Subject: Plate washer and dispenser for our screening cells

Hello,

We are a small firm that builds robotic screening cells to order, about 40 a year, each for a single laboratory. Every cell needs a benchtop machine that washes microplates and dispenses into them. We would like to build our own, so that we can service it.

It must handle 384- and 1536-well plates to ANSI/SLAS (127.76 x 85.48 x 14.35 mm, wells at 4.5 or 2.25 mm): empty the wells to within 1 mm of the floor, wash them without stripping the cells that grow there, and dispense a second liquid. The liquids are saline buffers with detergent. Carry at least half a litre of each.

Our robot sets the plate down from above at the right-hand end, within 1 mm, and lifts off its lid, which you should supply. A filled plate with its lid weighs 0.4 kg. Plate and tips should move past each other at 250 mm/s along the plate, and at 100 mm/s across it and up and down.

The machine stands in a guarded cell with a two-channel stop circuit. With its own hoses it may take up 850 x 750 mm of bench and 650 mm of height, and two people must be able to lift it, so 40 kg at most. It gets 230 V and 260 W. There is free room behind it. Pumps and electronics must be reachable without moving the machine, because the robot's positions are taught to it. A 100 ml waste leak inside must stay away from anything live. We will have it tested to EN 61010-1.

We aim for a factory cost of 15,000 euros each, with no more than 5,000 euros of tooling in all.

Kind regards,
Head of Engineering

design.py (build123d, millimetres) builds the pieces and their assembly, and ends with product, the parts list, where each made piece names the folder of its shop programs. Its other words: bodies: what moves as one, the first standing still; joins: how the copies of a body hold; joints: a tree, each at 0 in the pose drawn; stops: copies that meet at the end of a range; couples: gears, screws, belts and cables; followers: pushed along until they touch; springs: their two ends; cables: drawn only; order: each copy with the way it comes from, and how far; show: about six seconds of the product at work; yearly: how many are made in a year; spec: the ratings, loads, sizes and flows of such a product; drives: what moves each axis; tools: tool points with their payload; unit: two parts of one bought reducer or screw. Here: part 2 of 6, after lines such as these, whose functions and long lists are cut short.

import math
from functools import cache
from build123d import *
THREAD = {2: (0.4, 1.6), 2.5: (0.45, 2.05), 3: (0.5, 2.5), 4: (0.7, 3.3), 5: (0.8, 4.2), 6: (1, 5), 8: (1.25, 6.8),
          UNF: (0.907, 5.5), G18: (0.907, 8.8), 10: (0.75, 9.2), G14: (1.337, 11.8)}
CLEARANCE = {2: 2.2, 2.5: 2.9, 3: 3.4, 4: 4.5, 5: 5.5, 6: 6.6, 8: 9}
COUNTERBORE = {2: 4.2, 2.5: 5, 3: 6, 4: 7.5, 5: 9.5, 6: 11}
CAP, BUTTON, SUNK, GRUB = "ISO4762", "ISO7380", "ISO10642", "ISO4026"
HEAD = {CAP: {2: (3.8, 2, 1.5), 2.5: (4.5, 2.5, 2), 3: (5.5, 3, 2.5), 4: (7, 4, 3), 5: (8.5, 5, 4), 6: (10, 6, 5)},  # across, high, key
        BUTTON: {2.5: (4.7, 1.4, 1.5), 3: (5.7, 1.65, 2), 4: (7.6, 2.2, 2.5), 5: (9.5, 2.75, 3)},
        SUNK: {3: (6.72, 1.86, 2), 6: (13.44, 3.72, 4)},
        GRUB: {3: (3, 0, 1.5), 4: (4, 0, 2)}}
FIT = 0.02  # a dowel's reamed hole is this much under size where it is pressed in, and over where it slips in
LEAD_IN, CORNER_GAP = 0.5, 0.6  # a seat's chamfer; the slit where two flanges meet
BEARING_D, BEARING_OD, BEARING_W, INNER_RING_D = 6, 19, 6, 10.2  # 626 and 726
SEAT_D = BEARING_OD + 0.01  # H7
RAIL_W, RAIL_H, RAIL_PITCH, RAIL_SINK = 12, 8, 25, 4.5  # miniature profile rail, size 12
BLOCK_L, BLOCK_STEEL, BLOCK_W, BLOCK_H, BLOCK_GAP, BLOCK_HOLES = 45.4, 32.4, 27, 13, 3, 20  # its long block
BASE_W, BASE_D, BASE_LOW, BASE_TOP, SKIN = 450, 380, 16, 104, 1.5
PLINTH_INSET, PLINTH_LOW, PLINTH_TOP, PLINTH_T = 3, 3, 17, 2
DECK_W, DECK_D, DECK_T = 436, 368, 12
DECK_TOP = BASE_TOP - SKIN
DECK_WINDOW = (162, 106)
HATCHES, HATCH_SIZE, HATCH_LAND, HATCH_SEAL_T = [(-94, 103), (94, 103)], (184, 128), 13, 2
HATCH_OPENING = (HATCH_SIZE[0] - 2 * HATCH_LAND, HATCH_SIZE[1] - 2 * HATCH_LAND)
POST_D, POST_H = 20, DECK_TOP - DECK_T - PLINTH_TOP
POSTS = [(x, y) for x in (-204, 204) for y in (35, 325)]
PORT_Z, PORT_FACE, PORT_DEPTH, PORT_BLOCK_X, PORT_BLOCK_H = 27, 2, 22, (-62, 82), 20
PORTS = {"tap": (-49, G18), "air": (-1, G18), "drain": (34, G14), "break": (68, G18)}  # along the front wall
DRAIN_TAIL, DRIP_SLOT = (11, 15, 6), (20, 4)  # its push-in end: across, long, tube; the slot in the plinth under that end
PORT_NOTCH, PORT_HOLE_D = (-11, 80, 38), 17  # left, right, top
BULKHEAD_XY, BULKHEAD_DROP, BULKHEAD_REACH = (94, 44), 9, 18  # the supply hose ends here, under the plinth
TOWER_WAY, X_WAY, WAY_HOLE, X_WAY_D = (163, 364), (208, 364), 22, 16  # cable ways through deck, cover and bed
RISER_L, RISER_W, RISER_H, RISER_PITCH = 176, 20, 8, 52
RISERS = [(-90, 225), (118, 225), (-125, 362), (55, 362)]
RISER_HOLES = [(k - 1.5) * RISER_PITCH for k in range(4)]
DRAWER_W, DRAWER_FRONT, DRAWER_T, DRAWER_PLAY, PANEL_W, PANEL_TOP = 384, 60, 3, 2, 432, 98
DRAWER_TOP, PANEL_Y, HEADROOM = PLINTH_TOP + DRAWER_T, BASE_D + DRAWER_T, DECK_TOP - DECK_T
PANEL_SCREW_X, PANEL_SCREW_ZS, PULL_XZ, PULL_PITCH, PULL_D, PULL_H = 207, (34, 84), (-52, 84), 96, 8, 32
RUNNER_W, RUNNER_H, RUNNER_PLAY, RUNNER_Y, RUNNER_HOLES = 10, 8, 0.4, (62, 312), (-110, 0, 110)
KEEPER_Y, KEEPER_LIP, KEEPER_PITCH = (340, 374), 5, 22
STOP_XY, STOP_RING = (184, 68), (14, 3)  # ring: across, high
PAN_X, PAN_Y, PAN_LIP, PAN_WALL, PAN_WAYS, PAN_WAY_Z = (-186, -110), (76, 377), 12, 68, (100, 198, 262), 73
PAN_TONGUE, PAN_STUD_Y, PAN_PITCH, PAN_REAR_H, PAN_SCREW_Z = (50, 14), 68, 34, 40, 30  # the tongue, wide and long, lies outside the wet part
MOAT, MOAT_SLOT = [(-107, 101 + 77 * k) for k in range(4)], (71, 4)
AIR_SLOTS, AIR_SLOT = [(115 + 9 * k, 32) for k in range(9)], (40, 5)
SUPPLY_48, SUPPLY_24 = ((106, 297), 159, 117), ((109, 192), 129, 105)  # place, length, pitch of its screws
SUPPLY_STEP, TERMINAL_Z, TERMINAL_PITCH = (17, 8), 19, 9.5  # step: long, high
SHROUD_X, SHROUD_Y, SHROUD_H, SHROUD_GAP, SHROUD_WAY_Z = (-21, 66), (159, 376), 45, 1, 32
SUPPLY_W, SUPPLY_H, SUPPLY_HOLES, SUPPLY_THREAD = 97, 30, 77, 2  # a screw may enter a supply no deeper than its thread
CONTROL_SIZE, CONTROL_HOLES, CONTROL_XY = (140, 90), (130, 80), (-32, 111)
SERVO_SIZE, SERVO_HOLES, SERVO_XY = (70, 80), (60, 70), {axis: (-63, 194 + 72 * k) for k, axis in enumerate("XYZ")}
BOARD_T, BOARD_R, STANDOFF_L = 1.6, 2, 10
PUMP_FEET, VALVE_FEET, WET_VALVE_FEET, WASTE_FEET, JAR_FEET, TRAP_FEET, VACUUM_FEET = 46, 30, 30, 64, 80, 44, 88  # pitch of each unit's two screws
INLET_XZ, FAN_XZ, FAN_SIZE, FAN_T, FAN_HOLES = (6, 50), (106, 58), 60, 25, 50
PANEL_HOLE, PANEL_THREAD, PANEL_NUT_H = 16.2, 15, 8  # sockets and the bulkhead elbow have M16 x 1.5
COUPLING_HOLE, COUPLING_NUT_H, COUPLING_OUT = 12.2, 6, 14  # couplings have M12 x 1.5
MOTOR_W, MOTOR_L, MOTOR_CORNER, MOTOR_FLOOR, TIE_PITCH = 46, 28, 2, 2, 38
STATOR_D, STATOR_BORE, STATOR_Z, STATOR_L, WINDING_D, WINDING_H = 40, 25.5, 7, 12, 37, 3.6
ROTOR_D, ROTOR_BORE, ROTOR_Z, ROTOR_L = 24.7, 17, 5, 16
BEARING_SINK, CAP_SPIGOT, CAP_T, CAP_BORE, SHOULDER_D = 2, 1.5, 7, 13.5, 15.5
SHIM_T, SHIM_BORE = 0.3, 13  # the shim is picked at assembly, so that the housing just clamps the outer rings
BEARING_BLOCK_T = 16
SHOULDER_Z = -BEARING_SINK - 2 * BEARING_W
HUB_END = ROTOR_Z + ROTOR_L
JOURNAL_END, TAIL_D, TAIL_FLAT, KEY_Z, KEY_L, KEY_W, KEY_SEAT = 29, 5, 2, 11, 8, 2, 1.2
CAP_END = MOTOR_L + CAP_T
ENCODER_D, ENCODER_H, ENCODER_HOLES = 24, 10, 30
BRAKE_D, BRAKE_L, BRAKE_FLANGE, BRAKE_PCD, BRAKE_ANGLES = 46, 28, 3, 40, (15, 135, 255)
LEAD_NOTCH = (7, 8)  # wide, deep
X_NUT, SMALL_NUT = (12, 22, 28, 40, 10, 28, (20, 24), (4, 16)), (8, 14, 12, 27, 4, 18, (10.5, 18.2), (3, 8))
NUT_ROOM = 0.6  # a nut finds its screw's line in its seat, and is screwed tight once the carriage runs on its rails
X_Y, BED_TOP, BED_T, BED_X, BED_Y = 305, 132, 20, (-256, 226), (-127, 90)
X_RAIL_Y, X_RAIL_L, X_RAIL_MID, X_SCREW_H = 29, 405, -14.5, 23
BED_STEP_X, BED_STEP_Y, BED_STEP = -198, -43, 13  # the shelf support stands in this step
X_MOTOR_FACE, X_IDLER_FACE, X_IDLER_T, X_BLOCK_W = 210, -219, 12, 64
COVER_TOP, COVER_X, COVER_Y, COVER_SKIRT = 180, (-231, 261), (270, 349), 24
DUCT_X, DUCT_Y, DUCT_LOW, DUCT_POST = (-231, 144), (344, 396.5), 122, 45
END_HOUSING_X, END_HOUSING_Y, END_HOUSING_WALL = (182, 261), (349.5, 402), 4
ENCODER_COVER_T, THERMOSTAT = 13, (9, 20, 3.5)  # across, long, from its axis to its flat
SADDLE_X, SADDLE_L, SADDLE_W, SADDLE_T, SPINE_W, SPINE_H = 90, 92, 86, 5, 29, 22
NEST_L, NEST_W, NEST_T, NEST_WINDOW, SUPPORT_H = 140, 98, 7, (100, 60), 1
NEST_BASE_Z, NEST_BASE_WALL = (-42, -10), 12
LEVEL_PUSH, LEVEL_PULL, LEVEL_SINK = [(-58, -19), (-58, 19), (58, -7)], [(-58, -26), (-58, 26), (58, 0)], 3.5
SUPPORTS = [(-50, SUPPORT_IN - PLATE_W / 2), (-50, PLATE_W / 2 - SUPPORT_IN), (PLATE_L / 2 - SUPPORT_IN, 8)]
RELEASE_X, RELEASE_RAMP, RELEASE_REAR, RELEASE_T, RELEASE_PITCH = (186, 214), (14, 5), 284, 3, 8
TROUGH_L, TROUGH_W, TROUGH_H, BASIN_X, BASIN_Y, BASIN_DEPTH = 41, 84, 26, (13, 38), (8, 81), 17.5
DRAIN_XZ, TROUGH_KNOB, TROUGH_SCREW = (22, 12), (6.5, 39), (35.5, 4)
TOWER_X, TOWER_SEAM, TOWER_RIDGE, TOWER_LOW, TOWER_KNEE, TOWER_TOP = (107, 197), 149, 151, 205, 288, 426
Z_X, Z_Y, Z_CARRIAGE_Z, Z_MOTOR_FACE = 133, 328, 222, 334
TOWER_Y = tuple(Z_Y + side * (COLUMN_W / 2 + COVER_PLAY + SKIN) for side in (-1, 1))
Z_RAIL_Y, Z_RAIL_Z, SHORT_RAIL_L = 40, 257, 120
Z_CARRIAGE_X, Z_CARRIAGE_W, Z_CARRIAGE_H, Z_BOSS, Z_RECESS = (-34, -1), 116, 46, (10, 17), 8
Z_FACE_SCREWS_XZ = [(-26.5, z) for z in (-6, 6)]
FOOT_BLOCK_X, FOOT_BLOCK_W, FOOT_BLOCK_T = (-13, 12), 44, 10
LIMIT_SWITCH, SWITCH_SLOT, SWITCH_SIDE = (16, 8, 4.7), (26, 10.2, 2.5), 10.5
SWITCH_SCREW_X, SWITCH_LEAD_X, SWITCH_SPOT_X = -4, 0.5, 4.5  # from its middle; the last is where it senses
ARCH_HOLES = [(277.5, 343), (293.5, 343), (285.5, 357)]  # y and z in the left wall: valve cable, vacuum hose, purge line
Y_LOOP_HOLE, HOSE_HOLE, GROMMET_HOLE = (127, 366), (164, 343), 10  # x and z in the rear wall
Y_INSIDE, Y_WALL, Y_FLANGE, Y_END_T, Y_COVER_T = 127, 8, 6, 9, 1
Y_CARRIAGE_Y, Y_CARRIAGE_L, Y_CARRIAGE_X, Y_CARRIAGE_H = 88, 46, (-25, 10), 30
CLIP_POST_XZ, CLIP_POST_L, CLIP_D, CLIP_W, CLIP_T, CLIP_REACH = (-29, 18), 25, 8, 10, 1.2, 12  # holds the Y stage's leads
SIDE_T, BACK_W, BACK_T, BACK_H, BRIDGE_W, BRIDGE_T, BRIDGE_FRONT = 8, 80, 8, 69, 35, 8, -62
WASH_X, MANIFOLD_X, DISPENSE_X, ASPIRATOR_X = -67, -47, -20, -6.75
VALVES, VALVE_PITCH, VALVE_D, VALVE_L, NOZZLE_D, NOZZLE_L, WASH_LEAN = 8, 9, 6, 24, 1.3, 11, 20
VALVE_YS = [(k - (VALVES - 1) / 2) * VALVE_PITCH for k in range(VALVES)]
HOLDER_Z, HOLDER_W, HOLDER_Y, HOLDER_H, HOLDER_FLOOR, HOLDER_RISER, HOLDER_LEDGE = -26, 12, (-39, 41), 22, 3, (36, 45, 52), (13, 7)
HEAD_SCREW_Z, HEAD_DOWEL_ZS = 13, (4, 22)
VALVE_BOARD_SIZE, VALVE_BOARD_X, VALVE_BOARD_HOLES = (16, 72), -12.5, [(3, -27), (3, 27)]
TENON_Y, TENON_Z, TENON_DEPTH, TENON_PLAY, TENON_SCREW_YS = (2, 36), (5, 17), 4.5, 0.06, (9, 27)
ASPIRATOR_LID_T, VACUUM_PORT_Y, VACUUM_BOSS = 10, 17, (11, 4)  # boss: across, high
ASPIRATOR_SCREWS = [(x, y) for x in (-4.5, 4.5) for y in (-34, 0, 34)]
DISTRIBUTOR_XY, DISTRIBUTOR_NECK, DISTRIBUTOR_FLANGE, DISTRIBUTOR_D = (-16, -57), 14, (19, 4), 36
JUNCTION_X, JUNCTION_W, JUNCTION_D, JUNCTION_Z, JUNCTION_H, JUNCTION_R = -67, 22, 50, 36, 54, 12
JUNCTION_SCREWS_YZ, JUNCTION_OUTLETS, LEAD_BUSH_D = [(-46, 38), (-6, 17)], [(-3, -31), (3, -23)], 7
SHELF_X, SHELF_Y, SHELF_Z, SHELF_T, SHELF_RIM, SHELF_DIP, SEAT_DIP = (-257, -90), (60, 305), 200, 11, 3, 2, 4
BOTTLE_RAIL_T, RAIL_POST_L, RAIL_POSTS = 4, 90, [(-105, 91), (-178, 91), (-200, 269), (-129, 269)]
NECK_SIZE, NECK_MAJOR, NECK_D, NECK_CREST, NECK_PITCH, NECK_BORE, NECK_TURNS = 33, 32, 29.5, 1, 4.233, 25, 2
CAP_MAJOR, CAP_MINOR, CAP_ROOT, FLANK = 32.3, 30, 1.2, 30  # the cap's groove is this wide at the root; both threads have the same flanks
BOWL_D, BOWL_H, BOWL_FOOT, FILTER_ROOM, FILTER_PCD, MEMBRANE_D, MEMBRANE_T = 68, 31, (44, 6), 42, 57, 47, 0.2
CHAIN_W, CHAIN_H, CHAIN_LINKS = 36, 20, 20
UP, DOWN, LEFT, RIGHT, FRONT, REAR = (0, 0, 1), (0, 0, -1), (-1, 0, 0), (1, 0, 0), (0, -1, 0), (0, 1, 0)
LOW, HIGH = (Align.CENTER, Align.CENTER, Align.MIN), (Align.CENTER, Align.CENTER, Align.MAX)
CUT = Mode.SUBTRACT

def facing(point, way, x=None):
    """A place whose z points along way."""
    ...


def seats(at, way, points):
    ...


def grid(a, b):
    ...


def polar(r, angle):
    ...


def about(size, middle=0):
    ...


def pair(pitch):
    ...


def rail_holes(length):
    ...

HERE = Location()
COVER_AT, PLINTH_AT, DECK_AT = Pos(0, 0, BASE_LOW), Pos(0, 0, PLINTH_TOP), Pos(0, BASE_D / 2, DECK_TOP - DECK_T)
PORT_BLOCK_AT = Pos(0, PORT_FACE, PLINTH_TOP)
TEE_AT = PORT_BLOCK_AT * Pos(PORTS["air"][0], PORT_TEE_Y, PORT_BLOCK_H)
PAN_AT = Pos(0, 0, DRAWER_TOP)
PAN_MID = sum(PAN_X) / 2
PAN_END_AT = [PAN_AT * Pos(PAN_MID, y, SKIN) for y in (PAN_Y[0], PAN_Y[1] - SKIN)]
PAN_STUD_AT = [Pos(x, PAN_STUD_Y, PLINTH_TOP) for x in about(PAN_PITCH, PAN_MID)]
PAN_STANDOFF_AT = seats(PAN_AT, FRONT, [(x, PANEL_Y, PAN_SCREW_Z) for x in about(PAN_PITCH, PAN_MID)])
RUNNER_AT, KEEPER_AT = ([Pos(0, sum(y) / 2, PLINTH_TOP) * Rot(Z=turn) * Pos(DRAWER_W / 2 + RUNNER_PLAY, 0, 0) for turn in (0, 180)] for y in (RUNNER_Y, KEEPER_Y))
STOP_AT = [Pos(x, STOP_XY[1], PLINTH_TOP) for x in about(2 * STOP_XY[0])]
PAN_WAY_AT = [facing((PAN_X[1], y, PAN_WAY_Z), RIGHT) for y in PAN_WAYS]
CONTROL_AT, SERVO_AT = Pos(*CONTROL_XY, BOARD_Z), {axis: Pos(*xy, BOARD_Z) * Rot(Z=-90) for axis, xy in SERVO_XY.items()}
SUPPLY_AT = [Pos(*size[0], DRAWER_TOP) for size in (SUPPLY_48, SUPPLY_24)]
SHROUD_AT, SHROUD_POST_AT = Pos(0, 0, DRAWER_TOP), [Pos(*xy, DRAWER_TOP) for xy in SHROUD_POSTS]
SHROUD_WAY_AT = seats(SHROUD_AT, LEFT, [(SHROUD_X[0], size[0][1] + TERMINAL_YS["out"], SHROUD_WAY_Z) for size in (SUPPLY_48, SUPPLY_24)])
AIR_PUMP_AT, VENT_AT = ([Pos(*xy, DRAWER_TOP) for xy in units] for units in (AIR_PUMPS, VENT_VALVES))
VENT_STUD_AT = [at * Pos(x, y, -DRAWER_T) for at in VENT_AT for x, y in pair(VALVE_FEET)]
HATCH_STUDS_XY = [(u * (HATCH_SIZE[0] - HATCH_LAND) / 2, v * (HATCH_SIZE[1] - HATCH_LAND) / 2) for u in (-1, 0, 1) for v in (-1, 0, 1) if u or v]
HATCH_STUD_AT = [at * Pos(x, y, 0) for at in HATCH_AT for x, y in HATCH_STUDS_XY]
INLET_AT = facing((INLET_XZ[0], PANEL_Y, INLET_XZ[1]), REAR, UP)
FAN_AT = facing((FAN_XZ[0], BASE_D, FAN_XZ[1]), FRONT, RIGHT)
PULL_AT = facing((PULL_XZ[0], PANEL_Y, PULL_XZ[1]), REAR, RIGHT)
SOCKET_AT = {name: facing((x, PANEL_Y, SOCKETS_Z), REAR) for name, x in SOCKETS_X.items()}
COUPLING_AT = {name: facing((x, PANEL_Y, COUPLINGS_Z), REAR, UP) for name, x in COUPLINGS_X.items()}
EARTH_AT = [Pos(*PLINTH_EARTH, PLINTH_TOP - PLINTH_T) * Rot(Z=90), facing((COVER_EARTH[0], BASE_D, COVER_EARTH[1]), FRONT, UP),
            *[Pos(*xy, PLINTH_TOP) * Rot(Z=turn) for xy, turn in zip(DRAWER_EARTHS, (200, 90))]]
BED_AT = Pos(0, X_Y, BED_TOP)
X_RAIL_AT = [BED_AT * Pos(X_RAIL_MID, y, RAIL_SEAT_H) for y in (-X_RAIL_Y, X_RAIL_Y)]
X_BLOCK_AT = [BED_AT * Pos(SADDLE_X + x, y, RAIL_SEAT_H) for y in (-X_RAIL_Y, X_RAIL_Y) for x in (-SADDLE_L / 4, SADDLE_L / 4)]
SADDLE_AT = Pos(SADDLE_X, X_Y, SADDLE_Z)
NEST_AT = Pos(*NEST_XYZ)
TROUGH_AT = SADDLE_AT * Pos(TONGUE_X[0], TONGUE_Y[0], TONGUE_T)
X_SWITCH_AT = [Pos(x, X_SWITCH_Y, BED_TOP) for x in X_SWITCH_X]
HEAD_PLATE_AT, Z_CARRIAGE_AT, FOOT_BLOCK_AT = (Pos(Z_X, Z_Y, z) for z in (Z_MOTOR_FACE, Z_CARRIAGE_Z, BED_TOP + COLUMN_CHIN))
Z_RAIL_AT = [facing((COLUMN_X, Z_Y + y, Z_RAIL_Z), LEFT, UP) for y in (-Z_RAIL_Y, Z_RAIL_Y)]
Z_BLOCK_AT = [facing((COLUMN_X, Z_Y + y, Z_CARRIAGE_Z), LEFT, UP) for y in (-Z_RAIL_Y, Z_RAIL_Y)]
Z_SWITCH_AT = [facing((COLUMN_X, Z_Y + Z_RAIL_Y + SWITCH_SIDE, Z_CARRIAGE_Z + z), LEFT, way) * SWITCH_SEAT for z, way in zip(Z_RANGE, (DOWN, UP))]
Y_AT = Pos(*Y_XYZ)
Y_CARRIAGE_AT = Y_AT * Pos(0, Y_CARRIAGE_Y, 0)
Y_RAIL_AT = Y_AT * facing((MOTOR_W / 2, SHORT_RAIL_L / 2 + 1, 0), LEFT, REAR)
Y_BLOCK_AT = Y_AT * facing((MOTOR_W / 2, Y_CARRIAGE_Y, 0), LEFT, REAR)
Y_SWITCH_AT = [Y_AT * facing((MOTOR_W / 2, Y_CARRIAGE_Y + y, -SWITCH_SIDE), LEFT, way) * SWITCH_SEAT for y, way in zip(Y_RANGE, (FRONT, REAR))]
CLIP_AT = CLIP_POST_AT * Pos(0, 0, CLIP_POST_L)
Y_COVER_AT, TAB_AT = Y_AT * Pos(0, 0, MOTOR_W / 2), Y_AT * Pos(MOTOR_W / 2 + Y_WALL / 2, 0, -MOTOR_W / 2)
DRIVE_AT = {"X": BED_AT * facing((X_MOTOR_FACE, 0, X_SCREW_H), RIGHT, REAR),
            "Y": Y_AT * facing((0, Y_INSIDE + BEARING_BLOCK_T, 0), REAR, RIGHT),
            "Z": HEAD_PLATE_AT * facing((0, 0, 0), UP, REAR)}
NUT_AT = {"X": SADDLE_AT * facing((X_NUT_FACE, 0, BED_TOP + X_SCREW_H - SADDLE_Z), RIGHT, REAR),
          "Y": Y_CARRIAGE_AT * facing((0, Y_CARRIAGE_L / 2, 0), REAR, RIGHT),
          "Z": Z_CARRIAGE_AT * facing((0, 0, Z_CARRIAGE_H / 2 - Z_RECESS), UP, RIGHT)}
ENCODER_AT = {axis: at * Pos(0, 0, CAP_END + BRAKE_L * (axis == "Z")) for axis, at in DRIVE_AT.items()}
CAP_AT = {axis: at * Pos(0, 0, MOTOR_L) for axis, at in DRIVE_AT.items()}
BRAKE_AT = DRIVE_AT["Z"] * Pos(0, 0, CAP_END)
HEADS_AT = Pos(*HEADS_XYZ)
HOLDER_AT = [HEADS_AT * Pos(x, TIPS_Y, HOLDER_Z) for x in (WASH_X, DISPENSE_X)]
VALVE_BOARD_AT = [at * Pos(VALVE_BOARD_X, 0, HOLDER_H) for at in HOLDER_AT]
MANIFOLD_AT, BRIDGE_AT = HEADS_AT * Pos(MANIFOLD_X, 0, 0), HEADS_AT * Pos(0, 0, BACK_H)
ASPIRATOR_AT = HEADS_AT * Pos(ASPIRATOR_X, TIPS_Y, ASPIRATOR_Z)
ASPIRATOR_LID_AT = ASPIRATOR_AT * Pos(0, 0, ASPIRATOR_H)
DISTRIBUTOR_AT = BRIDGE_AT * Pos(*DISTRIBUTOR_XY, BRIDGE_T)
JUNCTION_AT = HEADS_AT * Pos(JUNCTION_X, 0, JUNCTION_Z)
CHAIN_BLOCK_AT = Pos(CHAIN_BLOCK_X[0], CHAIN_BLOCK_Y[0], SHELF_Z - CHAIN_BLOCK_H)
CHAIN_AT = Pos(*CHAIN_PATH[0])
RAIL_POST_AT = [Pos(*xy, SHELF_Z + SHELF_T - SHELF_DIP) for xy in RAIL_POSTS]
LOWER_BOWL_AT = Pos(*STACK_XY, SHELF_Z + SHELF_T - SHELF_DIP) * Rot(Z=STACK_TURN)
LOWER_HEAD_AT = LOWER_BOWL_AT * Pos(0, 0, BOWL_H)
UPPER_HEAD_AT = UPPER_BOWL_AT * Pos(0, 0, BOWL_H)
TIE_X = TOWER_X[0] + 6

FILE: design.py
TIE_AT = [facing((TIE_X, y, z), LEFT, way) * Rot(X=90) for (y, z), way in zip(ARCH_HOLES[::2], (UP, DOWN))]
BULKHEAD_AT = Pos(*BULKHEAD_XY, PLINTH_TOP - PLINTH_T)
PANEL_NUT_AT = [*[at * Pos(0, 0, -DRAWER_T - PANEL_NUT_H) for at in SOCKET_AT.values()], BULKHEAD_AT * Pos(0, 0, PLINTH_T)]


# ---------------------------------------------------------------- screws and dowels
class Set:
    """Like fasteners. Each seat's z points out through the head; grip is the way from there to the tapped hole."""
    every = {}

    def __init__(self, name, bought, places, body):
        known = Set.every.setdefault(name, {"bought": bought, "places": [], "bodies": []})
        self.seats = places
        self.names = [f"{name}-{len(known['places']) + k + 1}" for k in range(len(places))]
        known["places"] += places
        known["bodies"] += [body] * len(places)


class Screws(Set):
    WORD = {CAP: "Cap screw", BUTTON: "Button screw", SUNK: "Countersunk screw", GRUB: "Set screw"}

    def __init__(self, norm, d, length, grip, places, body="frame"):
        super().__init__(f"{self.WORD[norm]} M{d}x{length}", f"{norm} M{d}x{length}", places, body)
        self.norm, self.d, self.length, self.grip = norm, d, length, grip


class TippedScrews(Set):
    """Set screws with a nylon tip, which doesn't mark what it holds. Each seat lies at the tip."""
    d, length = 3, 8

    def __init__(self, places, body):
        self.tips = Set("Nylon tip", None, places, body).names
        super().__init__("Tipped set screw", None, places, body)


class Dowels(Set):
    """Each seat lies on the joint face; the dowel is pressed in on the side that its z points away from."""

    def __init__(self, d, length, places, body="frame", proud=None):
        self.d, self.length, self.faces, self.proud = d, length, places, proud or length / 2
        super().__init__(f"Dowel {d}x{length}", f"ISO2338 {d}x{length}", [p * Pos(0, 0, self.proud - length) for p in places], body)


def on_rails(rails, length):
    return [at * Pos(x, 0, RAIL_H - RAIL_SINK) for at in rails for x in rail_holes(length)]


def on_blocks(blocks, grip):
    return [at * Pos(x, y, BLOCK_H + grip) for at in blocks for x, y in grid(BLOCK_HOLES, BLOCK_HOLES)]


def under(units, points, t):
    """Seats under the sheet, t thick, that the units stand on."""
    return [at * facing((x, y, -t), DOWN) for at in units for x, y in points]


def under_bed(points, sink):
    return seats(Pos(0, 0, BED_TOP - BED_T + sink), DOWN, points)


STAGE_BODY = {"X": "frame", "Y": "lift", "Z": "frame"}
CARRIAGE_BODY = {"X": "nest", "Y": "heads", "Z": "lift"}
NUT_SIZE = {"X": X_NUT, "Y": SMALL_NUT, "Z": SMALL_NUT}

SUPPLY_SCREWS = Screws(SUNK, 3, DRAWER_T + SUPPLY_THREAD, DRAWER_T, [s for at, size in zip(SUPPLY_AT, (SUPPLY_48, SUPPLY_24)) for s in under([at], grid(size[2], SUPPLY_HOLES), DRAWER_T)])
DRY_SCREWS = Screws(SUNK, 3, 8, DRAWER_T, under(AIR_PUMP_AT, pair(PUMP_FEET), DRAWER_T) + under(SHROUD_POST_AT, [(0, 0)], DRAWER_T))
SHROUD_SCREWS = Screws(BUTTON, 3, 6, SKIN, [at * Pos(0, 0, SHROUD_H + SKIN) for at in SHROUD_POST_AT])
PAN_SCREWS = Screws(BUTTON, 3, 6, SKIN, [at * Pos(0, 0, PANEL_Y - PAN_Y[1] + SKIN) for at in PAN_STANDOFF_AT])
RUNNER_SCREWS = Screws(BUTTON, 3, 8, PLINTH_T, under(RUNNER_AT, [(RUNNER_W / 2, y) for y in RUNNER_HOLES], PLINTH_T))
KEEPER_SCREWS = Screws(BUTTON, 3, 8, PLINTH_T, under(KEEPER_AT, [(RUNNER_W / 2, y) for y in about(KEEPER_PITCH)], PLINTH_T))
BOARD_SCREWS = Screws(BUTTON, 3, 6, BOARD_T, [CONTROL_AT * Pos(x, y, BOARD_T) for x, y in grid(*CONTROL_HOLES)]
                      + [at * Pos(x, y, BOARD_T) for at in SERVO_AT.values() for x, y in grid(*SERVO_HOLES)])
STANDOFF_AT = [s * Pos(0, 0, -BOARD_T - STANDOFF_L) for s in BOARD_SCREWS.seats]
PORT_SCREWS = Screws(BUTTON, 4, 10, PLINTH_T, under([PORT_BLOCK_AT], [(-25, 16), (52, 16)], PLINTH_T))
POST_SCREWS = Screws(SUNK, 6, 25, DECK_T, [Pos(x, y, DECK_TOP) for x, y in POSTS])
INLET_SCREWS = Screws(SUNK, 3, 8, 3 + DRAWER_T, [INLET_AT * Pos(x, y, 3) for x, y in pair(40)])
FAN_SCREWS = Screws(BUTTON, 4, 35, DRAWER_T + FAN_T, [FAN_AT * facing((x, y, -DRAWER_T), DOWN) for x, y in grid(FAN_HOLES, FAN_HOLES)])
FAN_WASHER_AT = [s * facing((0, 0, -FAN_SCREWS.grip), DOWN) for s in FAN_SCREWS.seats]
LOCK_NUT_AT = [at * Pos(0, 0, 0.8) for at in FAN_WASHER_AT] + [at * Pos(0, 0, DRAWER_T + STOP_RING[1]) for at in STOP_AT]
CHAIN_FOOT_SCREW = Screws(BUTTON, 3, 8, 4 + SKIN, seats(CHAIN_AT, FRONT, [(-8, CHAIN_W / 2, 13.5)]))
PANEL_SCREWS = Screws(BUTTON, 3, 8, DRAWER_T + SKIN, seats(HERE, REAR, [(x, PANEL_Y, z) for x, _ in pair(2 * PANEL_SCREW_X) for z in PANEL_SCREW_ZS]))
PULL_HANDLE_SCREWS = Screws(BUTTON, 4, 10, DRAWER_T, under([PULL_AT], pair(PULL_PITCH), DRAWER_T))
DRAWER_CLINCH_AT, COVER_CLINCH_AT = ([seat * facing((0, 0, -s.grip), DOWN) for s in sets for seat in s.seats] for sets in ([INLET_SCREWS], [CHAIN_FOOT_SCREW, PANEL_SCREWS]))
BED_SCREWS = Screws(BUTTON, 5, 40, BED_TOP - DECK_TOP, [Pos(x + dx, y, BED_TOP) for x, y in RISERS for dx in RISER_HOLES])

X_RAIL_SCREWS = Screws(CAP, 3, 10, RAIL_H - RAIL_SINK, on_rails(X_RAIL_AT, X_RAIL_L))
SADDLE_SCREWS = Screws(CAP, 3, 8, SADDLE_T, on_blocks(X_BLOCK_AT, SADDLE_T), "nest")
X_MOTOR_BLOCK_SCREWS = Screws(CAP, 5, 20, 12, under_bed([(X_MOTOR_FACE - 8, X_Y + y) for y in (-26, 26)], 8))
X_IDLER_SCREWS = Screws(CAP, 5, 20, 12, under_bed([(X_IDLER_FACE - 6, X_Y + y) for y in (-26, 26)], 8))
X_DOWELS = Dowels(4, 10, [BED_AT * Pos(x, y, 0) for x in (X_MOTOR_FACE - 8, X_IDLER_FACE - 6) for y in (-12, 12)])
X_COVER_SCREWS = Screws(BUTTON, 3, 8, SKIN, [Pos(x, X_Y + y, COVER_TOP) for x, y in ((X_MOTOR_FACE - 8, 27), (X_IDLER_FACE - 6, -27), (X_IDLER_FACE - 6, 27))])
RELEASE_SCREWS = Screws(BUTTON, 3, 10, RELEASE_T + SKIN, [Pos(x, X_Y - 27, COVER_TOP + RELEASE_T) for x in about(RELEASE_PITCH, X_MOTOR_FACE - 8)])
DUCT_SCREWS = Screws(BUTTON, 3, 8, SKIN, seats(HERE, REAR, [(x, DUCT_Y[1], BED_TOP - 5) for x in (-180, -45, 110)]))
END_HOUSING_SCREWS = Screws(CAP, 4, 20, 12, under_bed([(END_HOUSING_X[0] + 7, y) for y in (357, 378)], 8))
X_SWITCH_SCREWS = Screws(CAP, 2.5, 6, 2.5, [at * Pos(SWITCH_SCREW_X, 0, 2.5) for at in X_SWITCH_AT])
Y_SWITCH_SCREWS, Z_SWITCH_SCREWS = (Screws(CAP, 2.5, 6, LIMIT_SWITCH[2] - 2.5, [at * Pos(SWITCH_SCREW_X, 0, LIMIT_SWITCH[2] - 2.5) for at in switches], body)
                                    for switches, body in ((Y_SWITCH_AT, "lift"), (Z_SWITCH_AT, "frame")))
TONGUE_SCREWS = Screws(CAP, 4, 12, 3.5, [SADDLE_AT * Pos(x, y, 3.5) for x in (-18, 5) for y in (-110, -60)], "nest")
TONGUE_DOWELS = Dowels(4, 10, seats(SADDLE_AT, DOWN, [(-6, y, 0) for y in (-112, -54)]), "nest", 4)
PUSH_SCREWS = Screws(GRUB, 4, 8, 0, [NEST_AT * Pos(x, y, NEST_BASE_Z[1] + 8) for x, y in LEVEL_PUSH], "nest")
PULL_SCREWS = Screws(CAP, 3, 12, -SUPPORT_H - LEVEL_SINK - NEST_BASE_Z[1], [NEST_AT * Pos(x, y, -SUPPORT_H - LEVEL_SINK) for x, y in LEVEL_PULL], "nest")
SUPPORT_DOWELS = Dowels(3, 6, [NEST_AT * Pos(x, y, -SUPPORT_H) for x, y in SUPPORTS], "nest", SUPPORT_H)
TROUGH_SCREWS = Screws(CAP, 3, 30, TROUGH_H, [TROUGH_AT * Pos(*TROUGH_SCREW, TROUGH_H)], "nest")

NUT_SCREWS = {axis: Screws(CAP, *n[7], n[4], [NUT_AT[axis] * Pos(x, y, n[4]) for x, y in grid(*n[6])], CARRIAGE_BODY[axis])
              for axis, n in NUT_SIZE.items()}
TIE_SCREWS = {axis: Screws(CAP, 3, 40, CAP_END - 3.5, [at * Pos(x, y, CAP_END - 3.5) for x, y in grid(TIE_PITCH, TIE_PITCH)], STAGE_BODY[axis])
              for axis, at in DRIVE_AT.items()}
ENCODER_SCREWS = {axis: Screws(CAP, 2, 6, 2, [at * Pos(0, x, 2) for x, _ in pair(ENCODER_HOLES)], STAGE_BODY[axis]) for axis, at in ENCODER_AT.items()}
BRAKE_SCREWS = Screws(CAP, 3, 30, BRAKE_L - 3, [BRAKE_AT * Pos(*polar(BRAKE_PCD / 2, a), BRAKE_L - 3) for a in BRAKE_ANGLES])
ENCODER_COVER_SCREWS = Screws(BUTTON, 3, 16, ENCODER_COVER_T - 2, [ENCODER_AT["X"] * Pos(*polar(BRAKE_PCD / 2, a), ENCODER_COVER_T - 2) for a in BRAKE_ANGLES[:2]])

COLUMN_SCREWS = Screws(CAP, 6, 25, 13, under_bed([(x, y) for x in (150.5, 175.5) for y in (354.5, 386)], 7))
COLUMN_DOWELS = Dowels(4, 10, [Pos(x, 376, BED_TOP) for x in (150, 176)])
Z_RAIL_SCREWS = Screws(CAP, 3, 10, RAIL_H - RAIL_SINK, on_rails(Z_RAIL_AT, SHORT_RAIL_L))
Z_CARRIAGE_SCREWS = Screws(CAP, 3, 30, 27, on_blocks(Z_BLOCK_AT, 27), "lift")
Z_FACE_SCREWS = Screws(BUTTON, 3, 4, 0, seats(Z_CARRIAGE_AT, FRONT, [(x, -Z_CARRIAGE_W / 2, z) for x, z in Z_FACE_SCREWS_XZ]), "lift")
HEAD_PLATE_SCREWS = Screws(CAP, 5, 20, 10, [HEAD_PLATE_AT * Pos(32, y, -6) for y in (-17, 17)])
HEAD_PLATE_DOWELS = Dowels(4, 10, [HEAD_PLATE_AT * Pos(x, 0, -BEARING_BLOCK_T) for x in (18, 35)])
FOOT_BLOCK_SCREWS = Screws(CAP, 3, 30, 25, seats(FOOT_BLOCK_AT, LEFT, [(FOOT_BLOCK_X[0], y, FOOT_BLOCK_T / 2) for y in (-16, 16)]))
STAGE_COVER_SCREWS = Screws(BUTTON, 3, 8, SKIN, seats(HEAD_PLATE_AT, LEFT, [(TOWER_X[0] - Z_X, y, -8) for y in (-11, 11)]))
GUSSET_SCREWS = Screws(BUTTON, 3, 6, SKIN, seats(HERE, REAR, [(165, TOWER_Y[1], z) for z in (220, 300)]))

Y_BODY_SCREWS = Screws(CAP, 4, 12, 3.5, seats(Y_AT, LEFT, [(MOTOR_W / 2 + Y_WALL - 3.5, y, z) for y, z in ((47, -11.5), (47, 11.5), (86, -11.5), (102, 11.5))]), "lift")
Y_BODY_DOWELS = Dowels(4, 10, seats(Y_AT, LEFT, [(MOTOR_W / 2 + Y_WALL, y, 11.5) for y in (72, 92)]), "lift")
Y_RAIL_SCREWS = Screws(CAP, 3, 10, RAIL_H - RAIL_SINK, on_rails([Y_RAIL_AT], SHORT_RAIL_L), "lift")
Y_CARRIAGE_SCREWS = Screws(CAP, 3, 25, 22, on_blocks([Y_BLOCK_AT], 22), "heads")
Y_END_SCREWS = Screws(CAP, 3, 16, Y_END_T, seats(Y_AT, FRONT, [(x, -Y_END_T, z) for x, z in grid(38, 40)]), "lift")
Y_COVER_SCREWS = Screws(BUTTON, 2.5, 6, Y_COVER_T, [Y_COVER_AT * Pos(19, y, Y_COVER_T) for y in (22, 110)], "lift")
TAB_SCREWS = Screws(BUTTON, 2.5, 6, SKIN, seats(TAB_AT, FRONT, [(0, -SKIN, z) for z in (18, 33)]), "lift")
CLIP_SCREW = Screws(BUTTON, 4, 8, 2 * CLIP_T, [CLIP_AT * Pos(0, 0, 2 * CLIP_T)], "lift")

SIDE_SCREWS = Screws(CAP, 3, 14, SIDE_T, seats(Y_CARRIAGE_AT, LEFT, [(Y_CARRIAGE_X[0] - SIDE_T, y, z) for y, z in grid(36, 20)]), "heads")
SIDE_DOWELS = Dowels(3, 8, seats(Y_CARRIAGE_AT, LEFT, [(Y_CARRIAGE_X[0], y, 0) for y in (-18, 18)]), "heads")
BACK_SCREWS = Screws(CAP, 3, 12, 4.5, seats(HEADS_AT, RIGHT, [(4.5, BACK_T / 2, z) for z in (8, 60)]), "heads")
BRIDGE_SCREWS = Screws(CAP, 3, 12, 4.5, [BRIDGE_AT * Pos(x, BACK_T / 2, 4.5) for x in (-29, -15)], "heads")
HEAD_SCREWS = Screws(CAP, 4, 16, BACK_T, seats(HEADS_AT, REAR, [(x, BACK_T, HEAD_SCREW_Z) for x in (WASH_X, MANIFOLD_X, DISPENSE_X)]), "heads")
HEAD_DOWELS = Dowels(3, 8, seats(HEADS_AT, FRONT, [(x, 0, z) for x in (WASH_X, MANIFOLD_X, DISPENSE_X) for z in HEAD_DOWEL_ZS]), "heads")
VALVE_SCREW_Z = HOLDER_H - HOLDER_LEDGE[1] / 2
VALVE_SCREWS = TippedScrews([at * facing((-VALVE_D / 2, y, VALVE_SCREW_Z), LEFT) for at in HOLDER_AT for y in VALVE_YS], "heads")
VALVE_BOARD_SCREWS = Screws(BUTTON, 2.5, 8, BOARD_T, [at * Pos(x, y, BOARD_T) for at in VALVE_BOARD_AT for x, y in VALVE_BOARD_HOLES], "heads")
COMB_SCREWS = Screws(CAP, 2, 16, ASPIRATOR_LID_T, [ASPIRATOR_LID_AT * Pos(x, y, ASPIRATOR_LID_T) for x, y in ASPIRATOR_SCREWS], "heads")
ASPIRATOR_MOUNT = Screws(BUTTON, 3, 8, SIDE_T - TENON_DEPTH, seats(ASPIRATOR_AT, RIGHT, [(SIDE_T - ASPIRATOR_X, y, sum(TENON_Z) / 2) for y in TENON_SCREW_YS]), "heads")
INSERT_AT = [seat * Pos(0, 0, -ASPIRATOR_MOUNT.grip) for seat in ASPIRATOR_MOUNT.seats]
FORK_SCREW = TippedScrews(seats(DISTRIBUTOR_AT, LEFT, [(-DISTRIBUTOR_NECK / 2, 0, -BRIDGE_T / 2)]), "heads")
JUNCTION_SCREWS = Screws(CAP, 3, 14, BACK_T, seats(JUNCTION_AT, REAR, [(0, BACK_T, z) for z in (8, 26)]), "heads")
JUNCTION_COVER_SCREWS = Screws(BUTTON, 2.5, 6, SKIN, seats(JUNCTION_AT, RIGHT, [(JUNCTION_W / 2 + SKIN, y, z) for y, z in JUNCTION_SCREWS_YZ]), "heads")

SUPPORT_SCREWS = Screws(SUNK, 6, 16, BED_T - BED_STEP, under_bed([(x, y) for x in (-236, -209) for y in (191, 251)], 0))
SHELF_SCREWS = Screws(BUTTON, 5, 16, 4, [Pos(x, y, SHELF_Z + 4) for x, y in ((-237, 208), (-237, 252), (-208, 212), (-208, 238))])
CHAIN_BLOCK_SCREWS = Screws(CAP, 3, 10, 3.5, [Pos(-151, y, SHELF_Z + 3.5) for y in (99, 115)])
CHAIN_HEAD_SCREWS = Screws(CAP, 3, 10, 3, seats(CHAIN_BLOCK_AT, DOWN, [(7, y, -3) for y in (16, 34)]))
STACK_SCREW = Screws(CAP, 5, 16, SHELF_T - SHELF_DIP, seats(LOWER_BOWL_AT, DOWN, [(0, 0, SHELF_DIP - SHELF_T)]))
BOTTLE_RAIL_SCREWS = Screws(BUTTON, 4, 10, BOTTLE_RAIL_T, [at * Pos(0, 0, RAIL_POST_L + BOTTLE_RAIL_T) for at in RAIL_POST_AT])
FILTER_SCREWS = [Screws(CAP, 3, 20, 14, [at * Pos(*polar(FILTER_PCD / 2, a), 14) for a in (90, 210, 330)]) for at in (LOWER_HEAD_AT, UPPER_HEAD_AT)]


# ---------------------------------------------------------------- features
PLANE = {"z": Plane.XY, "x": Plane.YZ, "y": Plane.XZ}


def shape(points, along, span, radii=0, mode=Mode.ADD):
    """Extrudes an outline along an axis between two limits. Its points are (x, y), (y, z) or (x, z); radii round its corners."""
    sign = -1 if along == "y" else 1
    with BuildSketch(PLANE[along].offset(sign * span[0])) as outline:
        Polygon(*points, align=None)
        for point, r in zip(points, radii if isinstance(radii, list) else [radii] * len(points)):
            if r:
                fillet(outline.vertices().sort_by_distance((*point, 0))[0], r)
    extrude(outline.sketch, amount=span[1] - span[0], dir=PLANE[along].z_dir * sign, mode=mode)


def pad(x, y, z, r=0, along="z", mode=Mode.ADD):
    """Extrudes a rectangle between the limits given; r rounds the edges that run along the axis."""
    u, v, w = {"z": (x, y, z), "x": (y, z, x), "y": (x, z, y)}[along]
    shape([(u[0], v[0]), (u[1], v[0]), (u[1], v[1]), (u[0], v[1])], along, w, r, mode)


def pocket(x, y, z, r=0, along="z"):
    pad(x, y, z, r, along, CUT)


def turned(points):
    """A body of revolution about z from its (radius, z) outline."""
    with BuildPart(mode=Mode.PRIVATE) as body:
        with BuildSketch(Plane.XZ):
            Polygon(*points, align=None)
        revolve(axis=Axis.Z)
    return body.part


def rod(d, z0, z1, bore=0):
    return turned([(bore / 2, z0), (d / 2, z0), (d / 2, z1), (bore / 2, z1)])


def put(tool, places=(HERE,), mode=Mode.ADD):
    with Locations(*places):
        add(tool, mode=mode)


def drill(places, d, depth, point=True):
    """Holes down from each place; a blind one ends in the drill's point."""
    put(turned([(0, 0), (d / 2, 0), (d / 2, -depth), (0, -depth - 0.3 * d * point)]), places, CUT)


def bore(places, d, depth):
    """Flat-bottomed seats with a lead-in chamfer."""
    put(turned([(0, 0), (d / 2 + LEAD_IN, 0), (d / 2, -LEAD_IN), (d / 2, -depth), (0, -depth)]), places, CUT)


def tap(places, d, depth, through=False):
    """Tapped holes; a blind one is drilled two pitches deeper than its thread."""
    pitch, core = THREAD[d]
    drill(places, d, depth, point=False)
    if not through:
        drill(places, core, depth + math.ceil(4 * pitch) / 2)


def local(places, at):
    return [at.inverse() * p for p in places]


def clearance(screws, at, sink=0):
    """Clearance holes for a set of screws, in the piece that stands at `at`; sink: the counterbore's depth."""
    places = local(screws.seats, at)
    drill(places, CLEARANCE[screws.d], screws.grip, point=False)
    if screws.norm == SUNK:
        across, high, _ = HEAD[SUNK][screws.d]
        put(turned([(0, 0), (across / 2, 0), (screws.d / 2, -high), (0, -high)]), places, CUT)
    if sink:
        put(rod(COUNTERBORE[screws.d] + 0.5 * (screws.norm == BUTTON), 0, sink), places, CUT)


def tapped(screws, at, through=0, only=slice(None)):
    """The tapped holes of a set of screws; through: the wall's thickness, where they pass it."""
    places = [p * Pos(0, 0, -screws.grip) for p in local(screws.seats[only], at)]
    reach = screws.length - screws.grip + 1.5 * THREAD[screws.d][0]
    tap(places, screws.d, through or math.ceil(2 * reach) / 2, bool(through))


def dowel_holes(dowels, at, pressed, through=0):
    """Reamed holes: the tight ones, or the slip fits across the joint."""
    places = [p if pressed else p * Rot(X=180) for p in local(dowels.faces, at)]
    depth = through or (dowels.length - dowels.proud if pressed else dowels.proud) + 0.5
    drill(places, dowels.d + (-FIT if pressed else FIT), depth, point=False)
    if not through:
        drill(places, dowels.d - 0.1, depth + 1)


def bearing_pair_seat(at):
    """The bore for a drive's bearing pair and the housing's spigot, with the shoulder's hole."""
    bore([at], SEAT_D, -SHOULDER_Z)
    drill([at], SHOULDER_D, BEARING_BLOCK_T, point=False)


def nut_seat(axis, at, length):
    screw, body, body_l = NUT_SIZE[axis][:3]
    bore(local([NUT_AT[axis]], at), body + NUT_ROOM, body_l + 0.5)
    drill(local([NUT_AT[axis]], at), screw + 1.5, length, point=False)
    tapped(NUT_SCREWS[axis], at)


def folded(points, along, span, t=SKIN, r=None):
    """Sheet bent to an inside radius r, or of one thickness. The points are the corners of one face, with the metal to their right."""
    ways = [(Vector(b) - Vector(a)).normalized() for a, b in zip(points, points[1:])]
    inward = [Vector(w.Y, -w.X) for w in ways]
    mitres = [inward[0], *[(a + b) / (1 + a.dot(b)) for a, b in zip(inward, inward[1:])], inward[-1]]
    other = [tuple(Vector(p) + m * t)[:2] for p, m in zip(points, mitres)]
    r, outer = r or t, [a.cross(b).Z < 0 for a, b in zip(ways, ways[1:])]
    shape(points + other[::-1], along, span, [0, *[r + t * out for out in outer], 0, 0, *[r + t * (not out) for out in outer[::-1]], 0])


def tray(width, y, z, t):
    """A pan, open below, whose front and rear walls close the corners."""
    x, gap = about(width), CORNER_GAP
    folded([(y[0], z[0]), (y[0], z[1]), (y[1], z[1]), (y[1], z[0])], "x", about(width - 4 * t), t)
    folded([(x[0], z[0]), (x[0], z[1]), (x[1], z[1]), (x[1], z[0])], "y", (y[0] + 2 * t, y[1] - 2 * t), t)
    for wall in ((y[0], y[0] + t), (y[1] - t, y[1])):
        pad(x, wall, (z[0], z[1] - 2 * t))
    for wall in ((x[0], x[0] + t), (x[1] - t, x[1])):
        pad(wall, (y[0] + t + gap, y[1] - t - gap), (z[0], z[1] - 2 * t))


def helix_turns(minor, major, width, z, count, mode):
    """Turns of the bottle neck's thread, up from z; width: of its section at the major diameter."""
    base = width + (major - minor) * math.tan(math.radians(FLANK))
    with BuildPart(mode=Mode.PRIVATE) as turn:
        with BuildLine() as path:
            Helix(NECK_PITCH, NECK_PITCH, major / 2)
        with BuildSketch(Plane.XZ):
            Polygon((minor / 2, -base / 2), (major / 2, -width / 2), (major / 2, width / 2), (minor / 2, base / 2), align=None)
        sweep(path=path.line, is_frenet=True)
    for k in range(count):
        put(turn.part, [Pos(0, 0, z + k * NECK_PITCH)], mode)


def hexagon(flats, z0, z1, mode=Mode.ADD):
    with BuildSketch(Plane.XY.offset(z0)) as outline:
        RegularPolygon(flats / 2, 6, major_radius=False)
    extrude(outline.sketch, amount=z1 - z0, mode=mode)


def slots(plane, places, length, width, depth, angle=0):
    with BuildSketch(plane) as outline:
        with Locations(*places):
            SlotOverall(length, width, rotation=angle)
    extrude(outline.sketch, amount=-depth, mode=CUT)


# ---------------------------------------------------------------- base
def make_base_cover():  # its corners have bend reliefs
    with BuildPart() as cover:
        tray(BASE_W, (0, BASE_D), (0, BASE_TOP - BASE_LOW), SKIN)
        left, right, top = PORT_NOTCH
        pocket((left, right), (0, SKIN), (-10, top - BASE_LOW), 8, "y")
        drill(local(seats(HERE, FRONT, [(PORTS["tap"][0], 0, PORT_Z)]), COVER_AT), PORT_HOLE_D, SKIN, False)
        clearance(BED_SCREWS, COVER_AT)
        drill([Pos(*xy, BASE_TOP - BASE_LOW) for xy in (TOWER_WAY, X_WAY)], WAY_HOLE, SKIN, False)
        for x, y in HATCHES:
            pocket(about(HATCH_OPENING[0], x), about(HATCH_OPENING[1], y), (BASE_TOP - BASE_LOW - SKIN, BASE_TOP - BASE_LOW), 13)
        put(rod(3, -SKIN, 0), local(HATCH_STUD_AT, COVER_AT), CUT)
        # rear wall: the drawer's opening, its nuts and the earth stud
        pocket(about(DRAWER_W + 2 * DRAWER_PLAY), (BASE_D - SKIN, BASE_D), (-10, HEADROOM - BASE_LOW), 2, "y")
        drill(local(COVER_CLINCH_AT, COVER_AT), 4.2, SKIN, False)
        put(rod(4, 0, SKIN), local(EARTH_AT[1:2], COVER_AT), CUT)
    return cover.part


@cache
def make_base_hatch():
    with BuildPart() as hatch:
        pad(about(HATCH_SIZE[0]), about(HATCH_SIZE[1]), (0, SKIN), 4)
        drill([Pos(x, y, SKIN) for x, y in HATCH_STUDS_XY], CLEARANCE[3], SKIN, False)
    return hatch.part


@cache
def make_hatch_gasket():
    with BuildPart() as gasket:
        pad(about(HATCH_SIZE[0]), about(HATCH_SIZE[1]), (0, HATCH_SEAL_T), 4)
        pocket(about(HATCH_OPENING[0]), about(HATCH_OPENING[1]), (0, HATCH_SEAL_T), 13)
        drill([Pos(x, y, HATCH_SEAL_T) for x, y in HATCH_STUDS_XY], CLEARANCE[3], HATCH_SEAL_T, False)
    return gasket.part


def make_plinth():
    with BuildPart() as plinth:
        tray(BASE_W - 2 * PLINTH_INSET, (PLINTH_INSET, BASE_D - PLINTH_INSET), (PLINTH_LOW - PLINTH_TOP, 0), PLINTH_T)
        drill([Pos(x, y, 0) for x, y in POSTS], CLEARANCE[8], PLINTH_T, False)
        for screws in (PORT_SCREWS, RUNNER_SCREWS, KEEPER_SCREWS):
            clearance(screws, PLINTH_AT)
        put(rod(4, 0, PLINTH_T), local(EARTH_AT[:1], PLINTH_AT), CUT)
        # air inlet, drain slots, and the supply hose's way
        slots(Plane.XY, AIR_SLOTS, *AIR_SLOT, PLINTH_T, 90)
        slots(Plane.XY, MOAT, *MOAT_SLOT, PLINTH_T, 90)
        slots(Plane.XY, [(PORTS["drain"][0], PORT_FACE + PORT_DEPTH + DRAIN_TAIL[1])], *DRIP_SLOT, PLINTH_T, 90)
        drill([Pos(*BULKHEAD_XY, 0)], PANEL_HOLE, PLINTH_T, False)
        pocket(about(12, BULKHEAD_XY[0]), (0, PLINTH_INSET + PLINTH_T), (-PLINTH_TOP - 5, 9 - PLINTH_TOP), 3, "y")
    return plinth.part


def make_drawer():
    t, top, panel = DRAWER_T, PANEL_TOP - PLINTH_TOP, (BASE_D, PANEL_Y)
    with BuildPart() as drawer:
        folded([(DRAWER_FRONT, t), (BASE_D, t), (BASE_D, top)], "x", about(DRAWER_W), t)
        pad(about(PANEL_W), panel, (3 * t, top), 3, "y")
        slots(Plane.XY.offset(t), MOAT, *MOAT_SLOT, t, 90)
        for screws in (SUPPLY_SCREWS, DRY_SCREWS, FAN_SCREWS, PANEL_SCREWS, PULL_HANDLE_SCREWS):
            clearance(screws, PLINTH_AT)
        put(rod(4.2, 0, t), local(STANDOFF_AT + PAN_STANDOFF_AT, PLINTH_AT), CUT)
        put(rod(4, 0, t), local(EARTH_AT[2:] + STOP_AT, PLINTH_AT), CUT)
        put(rod(3, 0, t), local(PAN_STUD_AT + VENT_STUD_AT, PLINTH_AT), CUT)
        # rear panel: IEC C14 inlet, fan grille, M12 sockets and hose couplings
        pocket(about(47.5, INLET_XZ[0]), panel, about(27.5, INLET_XZ[1] - PLINTH_TOP), 2, "y")
        drill(local(DRAWER_CLINCH_AT, PLINTH_AT), 4.2, t, False)
        for k in range(-3, 4):
            length = round(2 * math.sqrt((FAN_SIZE / 2 - 3) ** 2 - (7.5 * k) ** 2))
            slots(Plane.XZ.offset(-BASE_D), [(FAN_XZ[0], FAN_XZ[1] - PLINTH_TOP + 7.5 * k)], length, 4.5, t)
        drill(local(SOCKET_AT.values(), PLINTH_AT), PANEL_HOLE, t, False)
        drill(local(COUPLING_AT.values(), PLINTH_AT), COUPLING_HOLE, t, False)
    return drawer.part


@cache
def make_runner():
    with BuildPart() as runner:
        pad((0, RUNNER_W), about(RUNNER_Y[1] - RUNNER_Y[0]), (0, RUNNER_H))
        tapped(RUNNER_SCREWS, RUNNER_AT[0], RUNNER_H, slice(len(RUNNER_HOLES)))
    return runner.part


@cache
def make_drawer_guide():
    length, under_lip = about(KEEPER_Y[1] - KEEPER_Y[0]), DRAWER_T + RUNNER_PLAY
    with BuildPart() as guide:
        pad((-KEEPER_LIP, RUNNER_W), length, (0, RUNNER_H))
        pocket((-KEEPER_LIP, 0), length, (0, under_lip))
        tapped(KEEPER_SCREWS, KEEPER_AT[0], RUNNER_H, slice(2))
    return guide.part


def make_wet_pan():
    (left, right), (wide, long) = PAN_X, PAN_TONGUE
    with BuildPart() as pan:
        folded([(right, PAN_WALL), (right, 0), (left, 0), (left, PAN_LIP)], "y", PAN_Y)
        pad(about(wide, PAN_MID), (PAN_Y[0] - long, PAN_Y[0] + long), (0, SKIN), 3)
        drill(local(PAN_WAY_AT, PAN_AT), WAY_HOLE, SKIN, False)
        put(rod(CLEARANCE[3], DRAWER_T, DRAWER_T + SKIN), local(PAN_STUD_AT, PAN_AT), CUT)
    return pan.part


def pan_end(height):
    """It stands between the pan's walls and follows their bends, and is TIG-welded all along."""
    left, right = about(PAN_X[1] - PAN_X[0] - 2 * SKIN)
    shape([(left, 0), (right, 0), (right, height - SKIN), (left, height - SKIN)], "y", (0, SKIN), [SKIN, SKIN, 0, 0])


def make_pan_front():
    with BuildPart() as plate:
        pan_end(PAN_LIP)
    return plate.part


def make_pan_rear():
    with BuildPart() as plate:
        pan_end(PAN_REAR_H)
        clearance(PAN_SCREWS, PAN_END_AT[1])
    return plate.part


def make_mains_shroud():
    (left, right), (front, rear), top, bend, gap = SHROUD_X, SHROUD_Y, SHROUD_H + SKIN, 2 * SKIN, SHROUD_GAP
    step, behind, above = SUPPLY_24[0][0] - SUPPLY_24[1] / 2, SUPPLY_48[0][1] + SUPPLY_W / 2 + gap, SUPPLY_H + gap
    start, tongue = front + SKIN + CORNER_GAP, step + SUPPLY_STEP[0] - gap
    with BuildPart() as shroud:
        folded([(left, above), (left, top), (right, top), (right, above)], "y", (front + bend, rear))
        folded([(front, above), (front, top), (rear, top)], "x", (left + bend, right - bend))
        pad((left, left + SKIN), (start, rear), (gap, top - bend))
        # The right wall stands on the supplies, and the front wall reaches down into the step of the 24 V one.
        shape([(start, above), (behind, above), (behind, gap), (rear, gap), (rear, top - bend), (start, top - bend)], "x", (right - SKIN, right))
        shape([(left, gap), (step - gap, gap), (step - gap, SUPPLY_STEP[1] + gap), (tongue, SUPPLY_STEP[1] + gap), (tongue, above), (right, above),
               (right, top - bend), (left, top - bend)], "y", (front, front + SKIN))
        drill(local(SHROUD_WAY_AT, SHROUD_AT), GROMMET_HOLE, SKIN, False)
        clearance(SHROUD_SCREWS, SHROUD_AT)
    return shroud.part


def make_deck():
    with BuildPart() as deck:
        pad(about(DECK_W), about(DECK_D), (0, DECK_T), 6)
        for x, y in HATCHES:
            pocket(about(DECK_WINDOW[0], x), about(DECK_WINDOW[1], y - BASE_D / 2), (0, DECK_T), 15)
        pocket((TOWER_WAY[0] - 15, DECK_W), (TOWER_WAY[1] - BASE_D / 2 - 15, DECK_D), (0, DECK_T), 6)  # the cables' way
        clearance(POST_SCREWS, DECK_AT)
        tapped(BED_SCREWS, DECK_AT, DECK_T)
    return deck.part


@cache
def make_post():
    with BuildPart() as post:
        Cylinder(POST_D / 2, POST_H, align=LOW)
        chamfer(post.edges().filter_by(GeomType.CIRCLE), LEAD_IN)
        tap([Pos(0, 0, POST_H)], 6, 16)
        tap([Rot(X=180)], 8, 21)
    return post.part


@cache
def make_riser():
    with BuildPart() as riser:
        Box(RISER_L, RISER_W, RISER_H, align=LOW)
        drill([Pos(x, 0, RISER_H) for x in RISER_HOLES], CLEARANCE[5], RISER_H, False)
    return riser.part


def make_port_block():
    with BuildPart() as block:
        pad(PORT_BLOCK_X, (0, PORT_DEPTH), (0, PORT_BLOCK_H), 2)
        for name, (x, thread) in PORTS.items():
            front, rear = ([facing((x, y, PORT_Z - PLINTH_TOP), way)] for y, way in ((0, FRONT), (PORT_DEPTH, REAR)))
            if name == "drain":
                tap(front, thread, PORT_DEPTH, True)
                continue
            tap(front, thread, 9)
            drill(rear, THREAD[5][1], 11, False)
            if name != "break":  # the vacuum breaker draws its air from inside the base
                tap(rear, 5, 5.5, True)
        tee = local([TEE_AT], PORT_BLOCK_AT)
        tap(tee, 5, 5.5, True)
        drill(tee, THREAD[5][1], PORT_BLOCK_H / 2 + 1)
        tapped(PORT_SCREWS, PORT_BLOCK_AT)
    return block.part


def board(size, holes, d):
    with BuildPart() as laminate:
        pad(about(size[0]), about(size[1]), (0, BOARD_T), BOARD_R)
        drill([Pos(x, y, BOARD_T) for x, y in holes], d, BOARD_T, False)
    return laminate.part


def make_control_board():
    return board(CONTROL_SIZE, grid(*CONTROL_HOLES), 3.2)


@cache
def make_servo_board():
    return board(SERVO_SIZE, grid(*SERVO_HOLES), 3.2)


@cache
def make_valve_board():
    return board(VALVE_BOARD_SIZE, VALVE_BOARD_HOLES, 2.7)


# ---------------------------------------------------------------- drive
@cache
def make_motor_housing():
    with BuildPart() as housing:
        pad(about(MOTOR_W), about(MOTOR_W), (0, MOTOR_L), MOTOR_CORNER)
        add(rod(BEARING_OD - 0.04, SHIM_T - BEARING_SINK, 0))
        rim = [Pos(0, 0, MOTOR_L)]
        bore(rim, STATOR_D + 0.05, MOTOR_L - STATOR_Z)
        drill(rim, WINDING_D + 1.5, MOTOR_L - MOTOR_FLOOR, False)
        drill(rim, SHOULDER_D, MOTOR_L + BEARING_SINK, False)
        pocket((STATOR_D / 2 - 5, MOTOR_W), about(LEAD_NOTCH[0]), (MOTOR_L - LEAD_NOTCH[1], MOTOR_L))
        drill([Pos(x, y, MOTOR_L) for x, y in grid(TIE_PITCH, TIE_PITCH)], 3.8, MOTOR_L, False)
    return housing.part


@cache
def make_motor_cap():
    with BuildPart() as cap:
        pad(about(MOTOR_W), about(MOTOR_W), (0, CAP_T), MOTOR_CORNER)
        add(rod(STATOR_D - 0.02, -CAP_SPIGOT, 0))
        drill([Pos(0, 0, CAP_T)], CAP_BORE, CAP_T + CAP_SPIGOT, False)
        clearance(TIE_SCREWS["X"], CAP_AT["X"], 3.5)
        tap([Pos(0, x, CAP_T) for x, _ in pair(ENCODER_HOLES)], 2, CAP_T + CAP_SPIGOT, True)
        tap([Pos(*polar(BRAKE_PCD / 2, a), CAP_T) for a in BRAKE_ANGLES], 3, CAP_T + CAP_SPIGOT, True)
    return cap.part


@cache
def make_rotor_hub():
    nose, collar, seat, hole = 4.8, 10, ROTOR_BORE / 2 - 0.02, BEARING_D / 2 + 0.005
    with BuildPart() as hub:
        add(turned([(hole, -BEARING_SINK), (nose, -BEARING_SINK), (nose, ROTOR_Z - 2), (collar, ROTOR_Z - 2), (collar, ROTOR_Z),
                    (seat, ROTOR_Z), (seat, HUB_END - LEAD_IN), (seat - LEAD_IN, HUB_END), (hole, HUB_END)]))
        pocket((0, BEARING_D / 2 + 1), about(KEY_W), (-BEARING_SINK, HUB_END))
    return hub.part


def make_encoder_cover():
    with BuildPart() as cover:
        pad(about(MOTOR_W), about(MOTOR_W), (0, ENCODER_COVER_T), MOTOR_CORNER)
        with BuildSketch():
            Circle(ENCODER_D / 2 + 2.5)
            SlotOverall(ENCODER_HOLES + 9, 10, rotation=90)
        extrude(amount=ENCODER_H + 1, mode=CUT)
        pocket((0, MOTOR_W), (-4.5, 0.5), (0, 8))  # the encoder cable's way out
        clearance(ENCODER_COVER_SCREWS, ENCODER_AT["X"], 2)
    return cover.part
